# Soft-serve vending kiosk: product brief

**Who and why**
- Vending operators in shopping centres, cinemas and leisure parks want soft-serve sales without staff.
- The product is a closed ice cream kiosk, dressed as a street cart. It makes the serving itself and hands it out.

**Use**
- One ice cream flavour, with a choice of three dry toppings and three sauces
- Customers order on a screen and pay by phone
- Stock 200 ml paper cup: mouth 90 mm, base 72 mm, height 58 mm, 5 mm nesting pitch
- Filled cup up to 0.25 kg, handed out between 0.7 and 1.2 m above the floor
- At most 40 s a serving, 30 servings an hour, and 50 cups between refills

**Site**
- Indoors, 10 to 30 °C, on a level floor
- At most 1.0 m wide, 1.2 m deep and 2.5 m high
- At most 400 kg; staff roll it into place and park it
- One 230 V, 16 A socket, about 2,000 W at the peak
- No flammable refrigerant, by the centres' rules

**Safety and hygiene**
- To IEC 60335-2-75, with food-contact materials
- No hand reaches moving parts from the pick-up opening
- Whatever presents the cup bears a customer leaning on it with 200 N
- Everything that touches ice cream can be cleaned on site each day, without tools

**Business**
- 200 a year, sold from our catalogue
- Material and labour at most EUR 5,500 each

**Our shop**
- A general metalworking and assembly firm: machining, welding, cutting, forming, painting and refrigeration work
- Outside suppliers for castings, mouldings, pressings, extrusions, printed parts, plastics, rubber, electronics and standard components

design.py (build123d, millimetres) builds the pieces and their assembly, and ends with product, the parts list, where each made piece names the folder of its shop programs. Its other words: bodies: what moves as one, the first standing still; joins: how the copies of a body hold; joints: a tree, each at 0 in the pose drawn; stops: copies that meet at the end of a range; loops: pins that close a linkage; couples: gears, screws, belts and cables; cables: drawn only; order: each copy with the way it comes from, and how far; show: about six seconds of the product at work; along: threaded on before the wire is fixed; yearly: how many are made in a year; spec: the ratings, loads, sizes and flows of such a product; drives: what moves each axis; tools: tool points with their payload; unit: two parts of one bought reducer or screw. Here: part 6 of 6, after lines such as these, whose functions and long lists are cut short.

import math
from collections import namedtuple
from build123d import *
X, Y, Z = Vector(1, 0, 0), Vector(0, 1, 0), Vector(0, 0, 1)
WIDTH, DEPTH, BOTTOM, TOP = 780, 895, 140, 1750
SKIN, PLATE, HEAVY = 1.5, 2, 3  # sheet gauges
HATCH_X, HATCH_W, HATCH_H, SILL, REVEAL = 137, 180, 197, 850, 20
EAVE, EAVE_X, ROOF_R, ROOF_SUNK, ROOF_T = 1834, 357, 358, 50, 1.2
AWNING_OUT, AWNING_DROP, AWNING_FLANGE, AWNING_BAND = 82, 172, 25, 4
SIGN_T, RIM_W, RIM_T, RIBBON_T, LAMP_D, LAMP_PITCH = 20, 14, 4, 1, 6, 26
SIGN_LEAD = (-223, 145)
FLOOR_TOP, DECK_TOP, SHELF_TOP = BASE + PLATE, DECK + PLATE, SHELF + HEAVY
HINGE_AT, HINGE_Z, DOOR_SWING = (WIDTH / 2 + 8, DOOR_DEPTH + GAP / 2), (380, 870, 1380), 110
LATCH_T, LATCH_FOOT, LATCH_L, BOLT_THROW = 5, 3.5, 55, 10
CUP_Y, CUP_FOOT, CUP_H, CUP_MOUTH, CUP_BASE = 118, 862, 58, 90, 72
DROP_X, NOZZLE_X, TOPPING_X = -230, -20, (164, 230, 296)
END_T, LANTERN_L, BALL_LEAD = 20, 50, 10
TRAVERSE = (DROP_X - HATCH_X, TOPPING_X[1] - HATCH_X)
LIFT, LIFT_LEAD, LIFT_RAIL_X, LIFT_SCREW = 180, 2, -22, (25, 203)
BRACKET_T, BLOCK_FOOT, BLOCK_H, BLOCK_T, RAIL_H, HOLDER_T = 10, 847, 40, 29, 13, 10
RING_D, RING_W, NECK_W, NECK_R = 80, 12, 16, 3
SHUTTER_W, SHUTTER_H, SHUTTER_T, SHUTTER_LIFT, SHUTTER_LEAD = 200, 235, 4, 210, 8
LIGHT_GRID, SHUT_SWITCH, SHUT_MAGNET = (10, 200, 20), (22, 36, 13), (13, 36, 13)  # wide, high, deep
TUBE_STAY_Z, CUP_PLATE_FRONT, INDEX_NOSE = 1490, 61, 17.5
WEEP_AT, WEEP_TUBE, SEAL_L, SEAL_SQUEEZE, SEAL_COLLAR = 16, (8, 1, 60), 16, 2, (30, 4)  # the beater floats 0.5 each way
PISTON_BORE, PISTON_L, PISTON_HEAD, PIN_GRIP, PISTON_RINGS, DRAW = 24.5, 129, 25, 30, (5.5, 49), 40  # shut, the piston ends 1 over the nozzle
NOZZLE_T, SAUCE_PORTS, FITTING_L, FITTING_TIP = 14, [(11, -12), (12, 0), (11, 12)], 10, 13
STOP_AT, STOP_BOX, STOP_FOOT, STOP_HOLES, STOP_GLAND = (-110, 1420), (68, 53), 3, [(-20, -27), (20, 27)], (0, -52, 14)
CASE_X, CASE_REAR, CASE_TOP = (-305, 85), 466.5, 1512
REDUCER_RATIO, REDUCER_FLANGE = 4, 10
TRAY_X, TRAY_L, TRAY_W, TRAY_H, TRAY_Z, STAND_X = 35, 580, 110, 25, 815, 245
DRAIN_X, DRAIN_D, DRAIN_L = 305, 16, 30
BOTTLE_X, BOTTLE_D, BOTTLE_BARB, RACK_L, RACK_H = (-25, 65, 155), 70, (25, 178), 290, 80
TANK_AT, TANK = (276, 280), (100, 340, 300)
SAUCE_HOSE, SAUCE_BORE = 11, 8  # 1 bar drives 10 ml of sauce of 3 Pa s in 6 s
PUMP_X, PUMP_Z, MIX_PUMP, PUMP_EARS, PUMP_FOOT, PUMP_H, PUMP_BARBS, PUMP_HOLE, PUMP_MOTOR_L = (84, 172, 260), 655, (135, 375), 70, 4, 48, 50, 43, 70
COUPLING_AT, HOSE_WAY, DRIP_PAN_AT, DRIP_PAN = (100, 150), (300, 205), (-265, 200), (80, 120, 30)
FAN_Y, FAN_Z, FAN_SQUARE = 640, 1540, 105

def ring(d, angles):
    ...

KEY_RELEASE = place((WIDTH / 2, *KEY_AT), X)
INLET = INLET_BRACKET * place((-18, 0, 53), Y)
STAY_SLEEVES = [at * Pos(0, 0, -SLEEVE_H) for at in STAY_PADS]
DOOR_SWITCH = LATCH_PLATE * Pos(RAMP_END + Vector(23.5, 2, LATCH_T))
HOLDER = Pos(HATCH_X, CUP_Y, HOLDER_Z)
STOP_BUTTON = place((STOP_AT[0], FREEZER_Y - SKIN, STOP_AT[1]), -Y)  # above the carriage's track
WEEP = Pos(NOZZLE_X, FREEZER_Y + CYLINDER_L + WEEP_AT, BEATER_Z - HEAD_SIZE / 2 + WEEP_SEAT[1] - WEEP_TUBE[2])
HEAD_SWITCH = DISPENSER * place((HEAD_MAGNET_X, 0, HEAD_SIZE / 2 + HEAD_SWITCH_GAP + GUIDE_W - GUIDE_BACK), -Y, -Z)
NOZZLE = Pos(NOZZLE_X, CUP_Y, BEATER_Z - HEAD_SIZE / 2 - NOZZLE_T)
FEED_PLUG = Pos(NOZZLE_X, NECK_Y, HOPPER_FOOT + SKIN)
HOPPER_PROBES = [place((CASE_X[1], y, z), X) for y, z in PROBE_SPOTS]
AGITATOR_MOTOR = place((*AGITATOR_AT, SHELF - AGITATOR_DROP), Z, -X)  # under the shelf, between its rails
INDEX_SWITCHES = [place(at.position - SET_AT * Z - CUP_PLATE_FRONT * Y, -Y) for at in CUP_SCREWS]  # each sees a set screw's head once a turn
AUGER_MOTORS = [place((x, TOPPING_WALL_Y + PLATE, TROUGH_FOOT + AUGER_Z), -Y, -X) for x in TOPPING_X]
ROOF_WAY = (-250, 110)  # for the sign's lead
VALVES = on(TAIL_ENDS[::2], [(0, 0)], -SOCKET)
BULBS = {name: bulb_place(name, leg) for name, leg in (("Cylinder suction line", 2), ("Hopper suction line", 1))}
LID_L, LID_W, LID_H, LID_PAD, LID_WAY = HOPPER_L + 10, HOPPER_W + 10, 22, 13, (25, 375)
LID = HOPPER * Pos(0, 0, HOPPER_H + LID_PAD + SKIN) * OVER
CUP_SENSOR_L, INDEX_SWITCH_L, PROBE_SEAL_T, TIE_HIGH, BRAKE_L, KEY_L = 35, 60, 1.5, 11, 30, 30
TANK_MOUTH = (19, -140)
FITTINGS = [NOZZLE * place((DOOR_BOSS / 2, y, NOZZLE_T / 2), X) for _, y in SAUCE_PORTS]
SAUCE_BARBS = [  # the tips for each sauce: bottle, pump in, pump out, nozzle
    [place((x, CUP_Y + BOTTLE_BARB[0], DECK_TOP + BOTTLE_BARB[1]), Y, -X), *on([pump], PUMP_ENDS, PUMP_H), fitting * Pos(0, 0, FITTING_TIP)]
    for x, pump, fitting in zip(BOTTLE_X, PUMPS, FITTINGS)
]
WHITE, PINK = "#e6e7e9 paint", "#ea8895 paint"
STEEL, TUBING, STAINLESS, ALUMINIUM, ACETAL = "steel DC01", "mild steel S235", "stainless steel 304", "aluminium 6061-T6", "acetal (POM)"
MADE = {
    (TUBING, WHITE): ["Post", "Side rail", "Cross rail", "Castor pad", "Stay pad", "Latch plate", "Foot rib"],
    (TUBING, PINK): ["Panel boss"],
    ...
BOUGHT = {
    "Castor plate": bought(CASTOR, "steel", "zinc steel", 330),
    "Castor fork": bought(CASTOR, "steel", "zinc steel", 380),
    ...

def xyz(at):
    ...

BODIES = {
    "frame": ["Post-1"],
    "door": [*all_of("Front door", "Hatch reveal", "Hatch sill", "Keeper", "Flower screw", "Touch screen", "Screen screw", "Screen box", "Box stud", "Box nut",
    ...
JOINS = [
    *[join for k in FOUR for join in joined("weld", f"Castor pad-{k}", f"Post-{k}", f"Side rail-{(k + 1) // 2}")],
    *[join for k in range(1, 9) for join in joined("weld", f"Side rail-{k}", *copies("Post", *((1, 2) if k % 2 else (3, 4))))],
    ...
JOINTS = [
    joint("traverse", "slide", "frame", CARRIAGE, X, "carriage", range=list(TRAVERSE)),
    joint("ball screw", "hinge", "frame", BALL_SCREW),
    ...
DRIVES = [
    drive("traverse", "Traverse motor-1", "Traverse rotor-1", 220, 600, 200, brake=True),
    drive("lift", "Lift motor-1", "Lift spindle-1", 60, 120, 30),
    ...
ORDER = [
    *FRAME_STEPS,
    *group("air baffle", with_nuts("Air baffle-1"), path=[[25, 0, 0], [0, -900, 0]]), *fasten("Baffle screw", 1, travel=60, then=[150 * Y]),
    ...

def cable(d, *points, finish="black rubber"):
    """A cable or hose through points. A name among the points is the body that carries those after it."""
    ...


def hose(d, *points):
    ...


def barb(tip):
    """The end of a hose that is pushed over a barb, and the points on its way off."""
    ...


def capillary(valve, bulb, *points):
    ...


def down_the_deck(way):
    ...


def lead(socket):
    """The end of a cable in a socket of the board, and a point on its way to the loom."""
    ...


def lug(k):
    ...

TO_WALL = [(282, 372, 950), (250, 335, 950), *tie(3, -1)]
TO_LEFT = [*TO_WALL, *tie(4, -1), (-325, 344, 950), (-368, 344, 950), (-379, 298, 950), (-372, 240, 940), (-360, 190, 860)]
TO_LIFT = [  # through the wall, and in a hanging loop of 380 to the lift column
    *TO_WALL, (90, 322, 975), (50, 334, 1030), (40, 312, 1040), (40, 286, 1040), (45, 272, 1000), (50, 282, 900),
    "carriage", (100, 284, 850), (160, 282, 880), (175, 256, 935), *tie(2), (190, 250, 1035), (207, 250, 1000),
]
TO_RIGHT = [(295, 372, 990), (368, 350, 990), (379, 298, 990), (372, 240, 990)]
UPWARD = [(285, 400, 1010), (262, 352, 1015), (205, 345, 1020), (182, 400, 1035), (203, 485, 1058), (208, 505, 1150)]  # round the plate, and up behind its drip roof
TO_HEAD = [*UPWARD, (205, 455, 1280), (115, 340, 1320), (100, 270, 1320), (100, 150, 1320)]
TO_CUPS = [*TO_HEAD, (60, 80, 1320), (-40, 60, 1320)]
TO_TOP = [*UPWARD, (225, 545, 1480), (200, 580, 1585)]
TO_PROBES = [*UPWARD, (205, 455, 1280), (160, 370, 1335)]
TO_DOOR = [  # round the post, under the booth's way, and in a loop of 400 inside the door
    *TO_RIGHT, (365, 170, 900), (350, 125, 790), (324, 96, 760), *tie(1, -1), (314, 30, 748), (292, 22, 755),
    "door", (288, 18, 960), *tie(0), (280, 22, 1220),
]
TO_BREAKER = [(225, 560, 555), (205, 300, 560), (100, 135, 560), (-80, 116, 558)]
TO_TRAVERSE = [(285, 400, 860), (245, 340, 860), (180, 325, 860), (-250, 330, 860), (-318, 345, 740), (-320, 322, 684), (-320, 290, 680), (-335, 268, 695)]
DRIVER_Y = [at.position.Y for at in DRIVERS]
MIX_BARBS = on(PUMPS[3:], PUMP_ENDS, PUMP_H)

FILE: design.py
# Supply rails
#   230 V 16 A (2 kW at the peak), live, neutral and earth: inlet, breaker behind the door, terminal block. From there to the supply, to the two compressor relays
#   (3.3 A and 0.9 A, with the condenser fans), and through two poles of contactor 1 to the inverter (750 W).
#   24 V 14.6 A: supply to the board, for screen (2 A), sensors, bolt, shutter brake, lamps, fan and the coils of relays and contactors.
#   24 V shutter: through a 10 A fuse on the board and the third pole of contactor 1 to stepper driver 3, in 1 mm2.
#   24 V motion: on through contactor 2 to stepper drivers 1 and 2 (5 A fuse), the traverse brake (0.5 A fuse) and the board's motor outputs.
#   5 V 0.5 A: the board's own converter, for its controller.
#   Each output, the sensors and the stop loop have a fuse of their own on the board.
#   Earth: a lug each on frame, electrical plate, door and freezer pack, and a core in each motor's and compressor's cable.
#   The panels and the roof carry nothing on mains, and are bonded by their screws on masked seats.
#   Stop button, door switch and head switch lie in series with both contactors' coils, and cut inverter, shutter and motion rail.
#   The same loop feeds the inverter's run and safe-torque-off inputs, so the beater stops even if contactor 1 has welded.
#   Contactor 1 holds itself by its fourth pole. Once dropped, it comes back only by the board's reset relay, whose coil is fed through the mirror contacts
#   of both contactors; the controller reads the mirror of contactor 1 and the rail behind contactor 2. After a stop it resets only when told on the screen.
#   With the door switch pulled out for service, the carriage moves only while a key on the screen is held, at 30 mm/s.
#   The hatch switch lies in series with the coil of contactor 2: unless the shutter is right down, the motion rail is dead and the traverse is braked.
# Consumers
#   Traverse, lift and shutter motors (2.8, 1.3, 0.55 A): stepper drivers 1 to 3, on step and direction from the board; four cores each.
#   Beater motor: inverter, run and safe torque off from the board; screened cable with earth.
#   Six gear motors (1 A): a bridge each on the board, which reverses, brakes and limits at 1.14 A; 1.1 A self-resetting fuse. A motor whose encoder stands is cut off.
#   Sauce pumps (0.5 A), mix pump (1 A), bolt (1 A), shutter brake, relay coils: a low-side switch of 2.5 A each on the board; two cores each.
#   Fan and lamps: always on, behind the screen's fuse. Push rod (2 A): a bridge on the board, which limits at 2.1 A; 3 A fuse.
#   Three home switches, two index switches, six encoders, cup sensor, light grid, two level probes (low, full), two temperature probes: inputs of the board.
#   The shutter closes only while the light grid is clear. Mix low stops sales and freezer, mix full the mix pump.
#   After an idle hour, the 20 ml that stand in the dispensing door are drawn into the drip tray before the next cup.
#   Each of these has a keyed plug of its own on the board, named in its cable's line: JST PH on 5 V, XH on 24 V, XA in the stop loop, VH on the gear motors.
#   Stop button, hatch, door and head switch have five-pole plugs, each with a peg in a different cavity; only its own socket lacks that pin.
#   Every lead bears its socket's name at both ends.
#   Screen: 24 V and a serial line, in the door's loop with the shutter's leads and the door's earth.
CABLES = [
    cable(3, (INLET * Pos(8, 0, -25)).position, (262, 840, 275), (295, 862, 300), *lug(2)[::-1], finish="green rubber"),  # earth to the frame
    cable(9, (INLET * Pos(0, 0, -25)).position, (250, 820, 280), (255, 670, 480), *TO_BREAKER, (-140, 113, 578), (-148, 113, 620), (-148, 108, 655)),  # mains, with its earth
    cable(9, (-138, 108, 655), (-138, 113, 620), (-130, 113, 584), *TO_BREAKER[::-1], (275, 638, 562), *down_the_deck(1)[::-1], (300, 700, 905), (256, 768, 925),
          (250, 774, 962)),  # from the breaker
    cable(6, (250, 756, 962), (255, 745, 905), (268, 640, 862), (272, 606, 800), (268, 596, 720), (243, 590, 705)),  # to the supply
    cable(6, (250, 766, 1018), (262, 755, 1050), (270, 700, 1052), (270, 683, 1028.5)),  # to contactor 1
    *[cable(4, (250, 785, 1018), (255, 770, 1044), (255, y + 10, 1048), (255, y, 1032)) for y in (718, 737)],  # to the relays
    cable(6, (270, 683, 951.5), (275, 700, 905), (280, 780, 875), (280, 795, 831)),  # to the inverter
    cable(9, (280, 795, 689), (280, 805, 655), (262, 850, 650), (215, 866, 660), (165, 820, 700), (130, 660, 820), (80, 520, 842), (29, 496, 842)),  # beater motor
    cable(7, (255, 718, 948), (275, 712, 920), *down_the_deck(2), (280, 690, 555), (230, 560, 530), (155, 390, 480), (117, 340, 424)),  # compressors
    cable(7, (255, 737, 948), (275, 725, 920), *down_the_deck(2), (240, 702, 520), (110, 705, 440), (62, 705, 374)),
    cable(3, (250, 795, 962), (248, 795, 945), *lug(0)[::-1], finish="green rubber"),  # earth to the electrical plate
    cable(3, (250, 793, 1018), (262, 770, 1060), (300, 600, 1062), *UPWARD, (245, 480, 1178), (295, 445, 1150), *lug(3)[::-1], finish="green rubber"),  # earth to the freezer pack
    cable(3, (250, 785, 962), (270, 775, 925), (322, 700, 930), *TO_DOOR, (266, 22, 1296), (235, 20, 1314), *lug(1)[::-1], finish="green rubber"),  # earth to the door
    cable(6, *lead("24V IN"), (280, 420, 870), (276, 560, 800), (268, 586, 760), (243, 590, 745)),
    *[cable(d, *lead(socket), (295, 470, 920), (300, 580, 912), (290, y - 15, 922), (285, y, 951.5))
      for socket, d, y in (("CONTACTOR", 6, 672), ("COIL", 4, 695), ("CONTACTOR", 6, 624), ("GUARD", 4, 647))],
    cable(6, (285, 672, 1028.5), (285, 662, 1052), (285, 634, 1052), (285, 624, 1028.5)),  # from contactor 1 to contactor 2
    *[cable(4, *lead(socket), (295, 570, 1040), (280, y - 22, 1058), (275, y, 1028.5)) for socket, y in (("HOLD", 692), ("MIRROR1", 701), ("MIRROR2", 653))],
    cable(5, (285, 672, 1028.5), (295, 675, 1052), (322, 685, 1030), (322, 705, 930), (280, DRIVER_Y[2], 850), (276, DRIVER_Y[2], 810)),  # and to the shutter's driver
    *[cable(4, *lead(f"RELAY{k}"), (282, 600, 1060), (272, y - 22, 1066), (266, y, 1032)) for k, y in ((1, 718), (2, 737))],
    cable(6, *lead("DRIVERS"), (290, 430, 960), (285, 590, 850), (276, DRIVER_Y[0], 810)),
    cable(5, (276, DRIVER_Y[0], 810), (276, sum(DRIVER_Y[:2]) / 2, 835), (276, DRIVER_Y[1], 810)),
    *[cable(4, *lead(f"DRIVER{k}"), (272, 540, 862), (258, y - 25, 850), (255, y, 810)) for k, y in enumerate(DRIVER_Y, 1)],  # step and direction
    cable(4, *lead("RUN"), (275, 590, 900), (255, 640, 872), (250, 750, 868), (250, 775, 831)),
    cable(6, (290, DRIVER_Y[0], 810), (290, 600, 850), *TO_TRAVERSE, (-347, 265, 728)),
    cable(4, *lead("TRAVERSE BRAKE"), (295, 410, 930), *TO_TRAVERSE, (-364, 265, 708), (-368, 265, 736)),
    cable(7, (290, DRIVER_Y[1], 810), (298, 630, 856), (295, 420, 885), *TO_LIFT, (207, 240, 880), (208, 213, 845), (206, 205, 803), (187, 203, 796.5)),  # lift motor
    cable(5, (290, DRIVER_Y[2], 810), (305, 660, 858), (305, 420, 890), *TO_DOOR[1:], (200, 60, 1325), (150, 80, 1338), (137, 63, 1338)),  # shutter motor
    cable(4, *lead("HOME1"), *TO_RIGHT[:2], (378, 320, 900), (380, 280, 810), (373, 249, 787)),
    cable(4, *lead("HOME2"), *TO_LIFT, (207, 240, 880), (210, 216, 845), (212, 214, 795), (185, 200, 772), (120, 195, 770), (107, 195, 795)),
    cable(4, *lead("HOME3"), *TO_DOOR, (230, 22, 1370), (140, 30, 1400), (108, 38, 1385), (106, 38, 1347)),
    cable(4, *lead("BRAKE"), *TO_DOOR, (235, 30, 1340), (185, 38, 1360), (156, 38, 1360)),
    cable(4, *lead("HATCH"), *TO_DOOR[:-1], (278, 25, 1145), (248, 38, 1130), (241, 38, 1088)),
    cable(4, *lead("GRID"), *TO_DOOR[:-1], (280, 28, 1145), (268, 42, 1100), (262, 42, 1048), (240, 42, 1040)),
    cable(4, *lead("GRID"), *TO_DOOR, (230, 22, 1370), (135, 22, 1405), (40, 25, 1350), (10, 40, 1250), (34, 42, 1100), (39, 42, 1051)),
    cable(7, *lead("SCREEN"), *TO_DOOR, (265, 22, 1305), (206, 16, 1304), (200, 0, 1300)),
    cable(4, *lead("STOP"), *TO_CUPS, (-95, 95, 1325), (STOP_AT[0], 152, 1338), (STOP_BUTTON * Pos(STOP_GLAND)).position),
    cable(4, *lead("HEAD"), *TO_CUPS, (-92, 100, 1318), (-96, 158, 1299), (HEAD_SWITCH * Pos(4, -SHUT_SWITCH[1] / 2, SHUT_SWITCH[2] / 2)).position),
    cable(4, *lead("DOOR"), *TO_LEFT, (-338, 185, 750), (-319, 165, 724), (DOOR_SWITCH * Pos(16, 0, 8)).position),
    cable(4, *lead("BOLT"), *TO_LEFT, (-340, 130, 826), (-308, 90, 820), (-303, 80, 793)),
    cable(4, *lead("CUP"), *TO_LIFT, (205, 254, 945), (180, 272, 915), (148, 274, 910), (141, 258, 910)),
    cable(4, (KEY_RELEASE * Pos(0, 0, -KEY_L)).position, (325, 102, 555), (250, 92, 560), (-80, 98, 560), (-136, 102, 582), (-143, 102, 622), (-160, 86, 645), (-200, 64, 675),
          (-262, 56, 770), (-284, 60, 826), (-310, 67, 824), (-315, 68, 793), finish="steel"),  # Bowden cable: the key draws the bolt when the power is off
    *[cable(4, *lead(f"PUMP{k}"), (285, 400, 888), (270, 380, 840), (262, 352, 780), (x + 5, 352, 715), (x, 352, PUMP_Z + 21)) for k, x in enumerate(PUMP_X, 1)],
    cable(4, *lead("PUMP4"), *UPWARD, (205, 440, 1350), (140, 380, 1405), (*MIX_PUMP, CASE_TOP + SKIN - PUMP_MOTOR_L)),
    *[cable(4, *lead(socket), *UPWARD, (215, 470, 1205), *[(at * Pos(x, -7, z)).position for z in (-95, -65)])
      for k, at in enumerate(AUGER_MOTORS, 1) for socket, x in ((f"AUGER{k}", -5), (f"ENC{k + 2}", 5))],
    cable(5, *lead("PUSH ROD"), *TO_HEAD, (60, 100, 1360), (20, 86, 1372), (-4, 86, 1372)),
    *[cable(4, *lead(socket), *TO_CUPS, (-240, 56, 1320), (-295, 92, 1305), (-300, y, 1267)) for socket, y in (("CUP1", CUP_Y - 5), ("ENC1", CUP_Y + 5))],
    *[cable(4, *lead(socket), *TO_CUPS, (-145, 95, 1305), (-160, y, 1267)) for socket, y in (("CUP2", CUP_Y - 5), ("ENC2", CUP_Y + 5))],
    *[cable(4, *lead(f"INDEX{k}"), *TO_CUPS,
            *[(at * Pos(x, y, z + INDEX_NOSE + INDEX_SWITCH_L - CUP_PLATE_FRONT)).position for x, y, z in ((30, 95, 5), (0, 25, 24), (0, 3, 16), (0, 0, 0))])
      for k, at in enumerate(INDEX_SWITCHES, 1)],
    cable(4, *lead("PROBE1"), *TO_HEAD, (75, 100, 1275), (48, 62, 1250), (20, 54, 1233), (15, 77, 1230)),
    *[cable(4, *lead(socket), *TO_PROBES, *[(at * Pos(x, 0, z)).position for x, z in ((22, 48), (3, 36), (0, 20))])
      for socket, at in zip(("PROBE2", "LEVEL", "LEVEL"), HOPPER_PROBES)],
    *[cable(4, *lead(socket), *TO_WALL, (-80, 335, 955), *[(AGITATOR_MOTOR * Pos(x, -7, z)).position for z in (-95, -65)]) for socket, x in (("AGITATOR", -5), ("ENC6", 5))],
    cable(4, *lead("FAN"), *TO_TOP, (-200, 620, 1615), (-300, 640, 1620), (-315, FAN_Y, FAN_Z + 60)),
    cable(4, *lead("LAMPS"), *TO_TOP, (-200, 580, 1600), (-305, 540, 1600), (-325, 450, 1610), (-322, 200, 1640), (-256, 114, 1705), (*ROOF_WAY, TOP + 20), (-235, 80, 1930),
          (SIGN_LEAD[0], 30, EAVE + SIGN_LEAD[1]), (SIGN_LEAD[0], -SIGN_T, EAVE + SIGN_LEAD[1])),
    capillary(VALVES[0], BULBS["Cylinder suction line"], (-326, 215, 1573), (-318, 400, 1573), (-285, 462, 1580), (-170, 462, 1600), (-136, 438, 1622)),
    capillary(VALVES[1], BULBS["Hopper suction line"], (-311, 277, 1575), (-311, 400, 1585), (-275, 430, 1598), (-235, 452, 1650), (-224, 484, 1662)),
    *[hose(SAUCE_HOSE, *barb(bottle), (x + 3, 171, 765), (x + 30, 176, 700), (x + 75, 190, 645), *barb(inlet)[::-1]) for x, (bottle, inlet, _, _) in zip(BOTTLE_X, SAUCE_BARBS)],
    *[hose(SAUCE_HOSE, *barb(outlet), (PUMP_X[k] + 40, 200 + 9 * k, 662), (312, 194 + 12 * k, 710), (322, 194 + 12 * k, 800), (320, 194 + 12 * k, 1020),
           *[(HOSE_WAY[0] + x, HOSE_WAY[1] + y, z) for z in (1095, 1135)], (270, 185 + 12 * k, 1163), (170, 165 + 12 * k, 1150), (95, 116 + 14 * k, 1144),
           *barb(nozzle)[::-1]) for k, ((_, _, outlet, nozzle), (x, y)) in enumerate(zip(SAUCE_BARBS, ring(16, (240, 0, 120))))],
    hose(9.6, (*COUPLING_AT, CASE_TOP + 28), (*COUPLING_AT, 1560), (110, 200, 1595), (145, 320, 1605), *barb(MIX_BARBS[1])[::-1]),  # fills the hopper from a bag
    hose(9.6, *barb(MIX_BARBS[0]), (75, 366, 1640), *[(*LID_WAY, LID.position.Z + z) for z in (40, 5, -25)]),
    hose(WEEP_TUBE[0] + 3, WEEP.position, WEEP.position - 40 * Z, (-100, 440, 950), (-255, 370, 730), (-275, 325, 672), (-275, 298, 665), (-274, 262, 662),
         (-270, 230, 640)),  # shows a leak of the shaft seal in the drip pan
    hose(DRAIN_D + 4, (DRAIN_X, CUP_Y, TRAY_Z - DRAIN_L), (DRAIN_X, CUP_Y, 610), (TANK_AT[0] + TANK_MOUTH[0], TANK_AT[1] + TANK_MOUTH[1], FLOOR_TOP + TANK[2] + 10)),
]

product = {
    "name": "Soft-serve vending kiosk",
    "yearly": 200,
    "pieces": {
        **{name: {"folder": name.lower().replace(" ", "_"), "material": material, "finish": finish} for (material, finish), names in MADE.items() for name in names},
        "Apron stiffener": {"folder": "panel_rib", "material": STEEL, "finish": WHITE},
        "Agitator hub": {"folder": "auger_hub", "material": STAINLESS, "finish": "stainless steel"},
        **BOUGHT,
    },
    "bodies": BODIES,
    "joins": JOINS,
    "joints": JOINTS,
    "stops": [
        {"joint": "traverse", "at": TRAVERSE[0], "between": ["Ball bush-2", "Buffer ring-1"]},
        {"joint": "traverse", "at": TRAVERSE[1], "between": ["Ball bush-2", "Buffer ring-2"]},
        {"joint": "lift", "at": 0, "between": ["Lift block-1", "Buffer-1"]},
        {"joint": "lift", "at": LIFT, "between": ["Cup holder-1", "Buffer-2"]},
        {"joint": "shutter", "at": 0, "between": ["Shutter edge-1", "Hatch sill-1"]},
        {"joint": "shutter", "at": SHUTTER_LIFT, "between": ["Shutter block-1", "Buffer-3"]},
        {"joint": "draw", "at": 0, "between": ["Piston-1", "Dispensing door-1"]},
        {"joint": "draw", "at": DRAW, "between": ["Piston-1", "Push rod-1"]},
        *[{"joint": "bolt", "at": end, "between": ["Latch bolt-1", "Latch-1"]} for end in (0, BOLT_THROW)],
        {"joint": "door", "at": DOOR_SWING, "between": ["Door stay-1", "Stay sleeve-2"]},
    ],
    "loops": [{"between": ["stay", "frame"], "at": xyz(STAY_SLEEVES[1]), "axis": xyz(Z), "type": "slot", "along": xyz(Y)}],
    "couples": [
        {"follows": "ball screw", "drive": "traverse", "ratio": -360 / BALL_LEAD, "between": ["Ball screw-1", "Ball nut-1"], "unit": True},
        {"follows": "lift spindle", "drive": "lift", "ratio": -360 / LIFT_LEAD, "between": ["Lift spindle-1", "Lift nut-1"], "unit": True},
        {"follows": "shutter spindle", "drive": "shutter", "ratio": -360 / SHUTTER_LEAD, "between": ["Shutter spindle-1", "Shutter nut-1"], "unit": True},
        {"follows": "reducer input", "drive": "beater", "ratio": REDUCER_RATIO, "between": ["Reducer input-1", "Reducer output-1"], "unit": True},
        {"follows": "beater rotor", "drive": "reducer input", "between": ["Motor pulley-1", "Reducer pulley-1"], "belt": "Belt-1"},
    ],
    "drives": DRIVES,
    "tools": [{"on": "Cup holder-1", "at": xyz(HOLDER), "payload_kg": 0.25}],
    "cables": CABLES,
    "order": ORDER,
    "show": [
        {"move": {"bolt": BOLT_THROW}, "seconds": 0.2},
        {"move": {"door": DOOR_SWING - 5, "traverse": TRAVERSE[0]}, "seconds": 1.5},
        {"move": {"lift": LIFT - 20, "left cup screw": 360, "right cup screw": -360}, "seconds": 1},
        {"move": {"traverse": NOZZLE_X - HATCH_X, "beater": 360, "pump 4": 720, "agitator": 360}, "seconds": 0.8},
        {"move": {"draw": DRAW, "beater": 720}, "seconds": 0.5},
        {"move": {"lift": LIFT / 2, "beater": 1440, "pump 1": 720}, "seconds": 1.2},
        {"move": {"draw": 0, "traverse": TOPPING_X[1] - HATCH_X}, "seconds": 0.8},
        {"move": {"auger 2": -720}, "seconds": 0.6},
        {"move": {"traverse": 0, "lift": 0, "door": 0}, "seconds": 1.3},
        {"move": {"bolt": 0, "shutter": SHUTTER_LIFT}, "seconds": 1.2},
    ],
    "spec": {
        "size": [WIDTH + 98, DEPTH + 2 * AWNING_OUT, 2200],
        "grams": 300000,
        "volts": 230,
        "watts": 2000,
        "loads": [{"on": "Cup holder-1", "newtons": 200, "way": xyz(-Z), "at": xyz(HOLDER * Pos(0, -(RING_D + RING_W) / 2, HOLDER_T))}],  # a customer leans on the ring
        "flows": [
            {"of": "ice cream", "bar": 0.5, "in": xyz(FEED_PLUG * Pos(0, 0, -10)), "out": xyz(NOZZLE * Pos(0, 0, 2)), "open": {"draw": DRAW}, "shut": {"draw": 0}, "bore": 8},
            *[{"of": "sauce", "bar": 1, "in": xyz(at * Pos(0, 0, 11)), "out": xyz(NOZZLE * Pos(*port, 2)), "bore": 3.5} for at, port in zip(FITTINGS, SAUCE_PORTS)],
        ],
    },
}
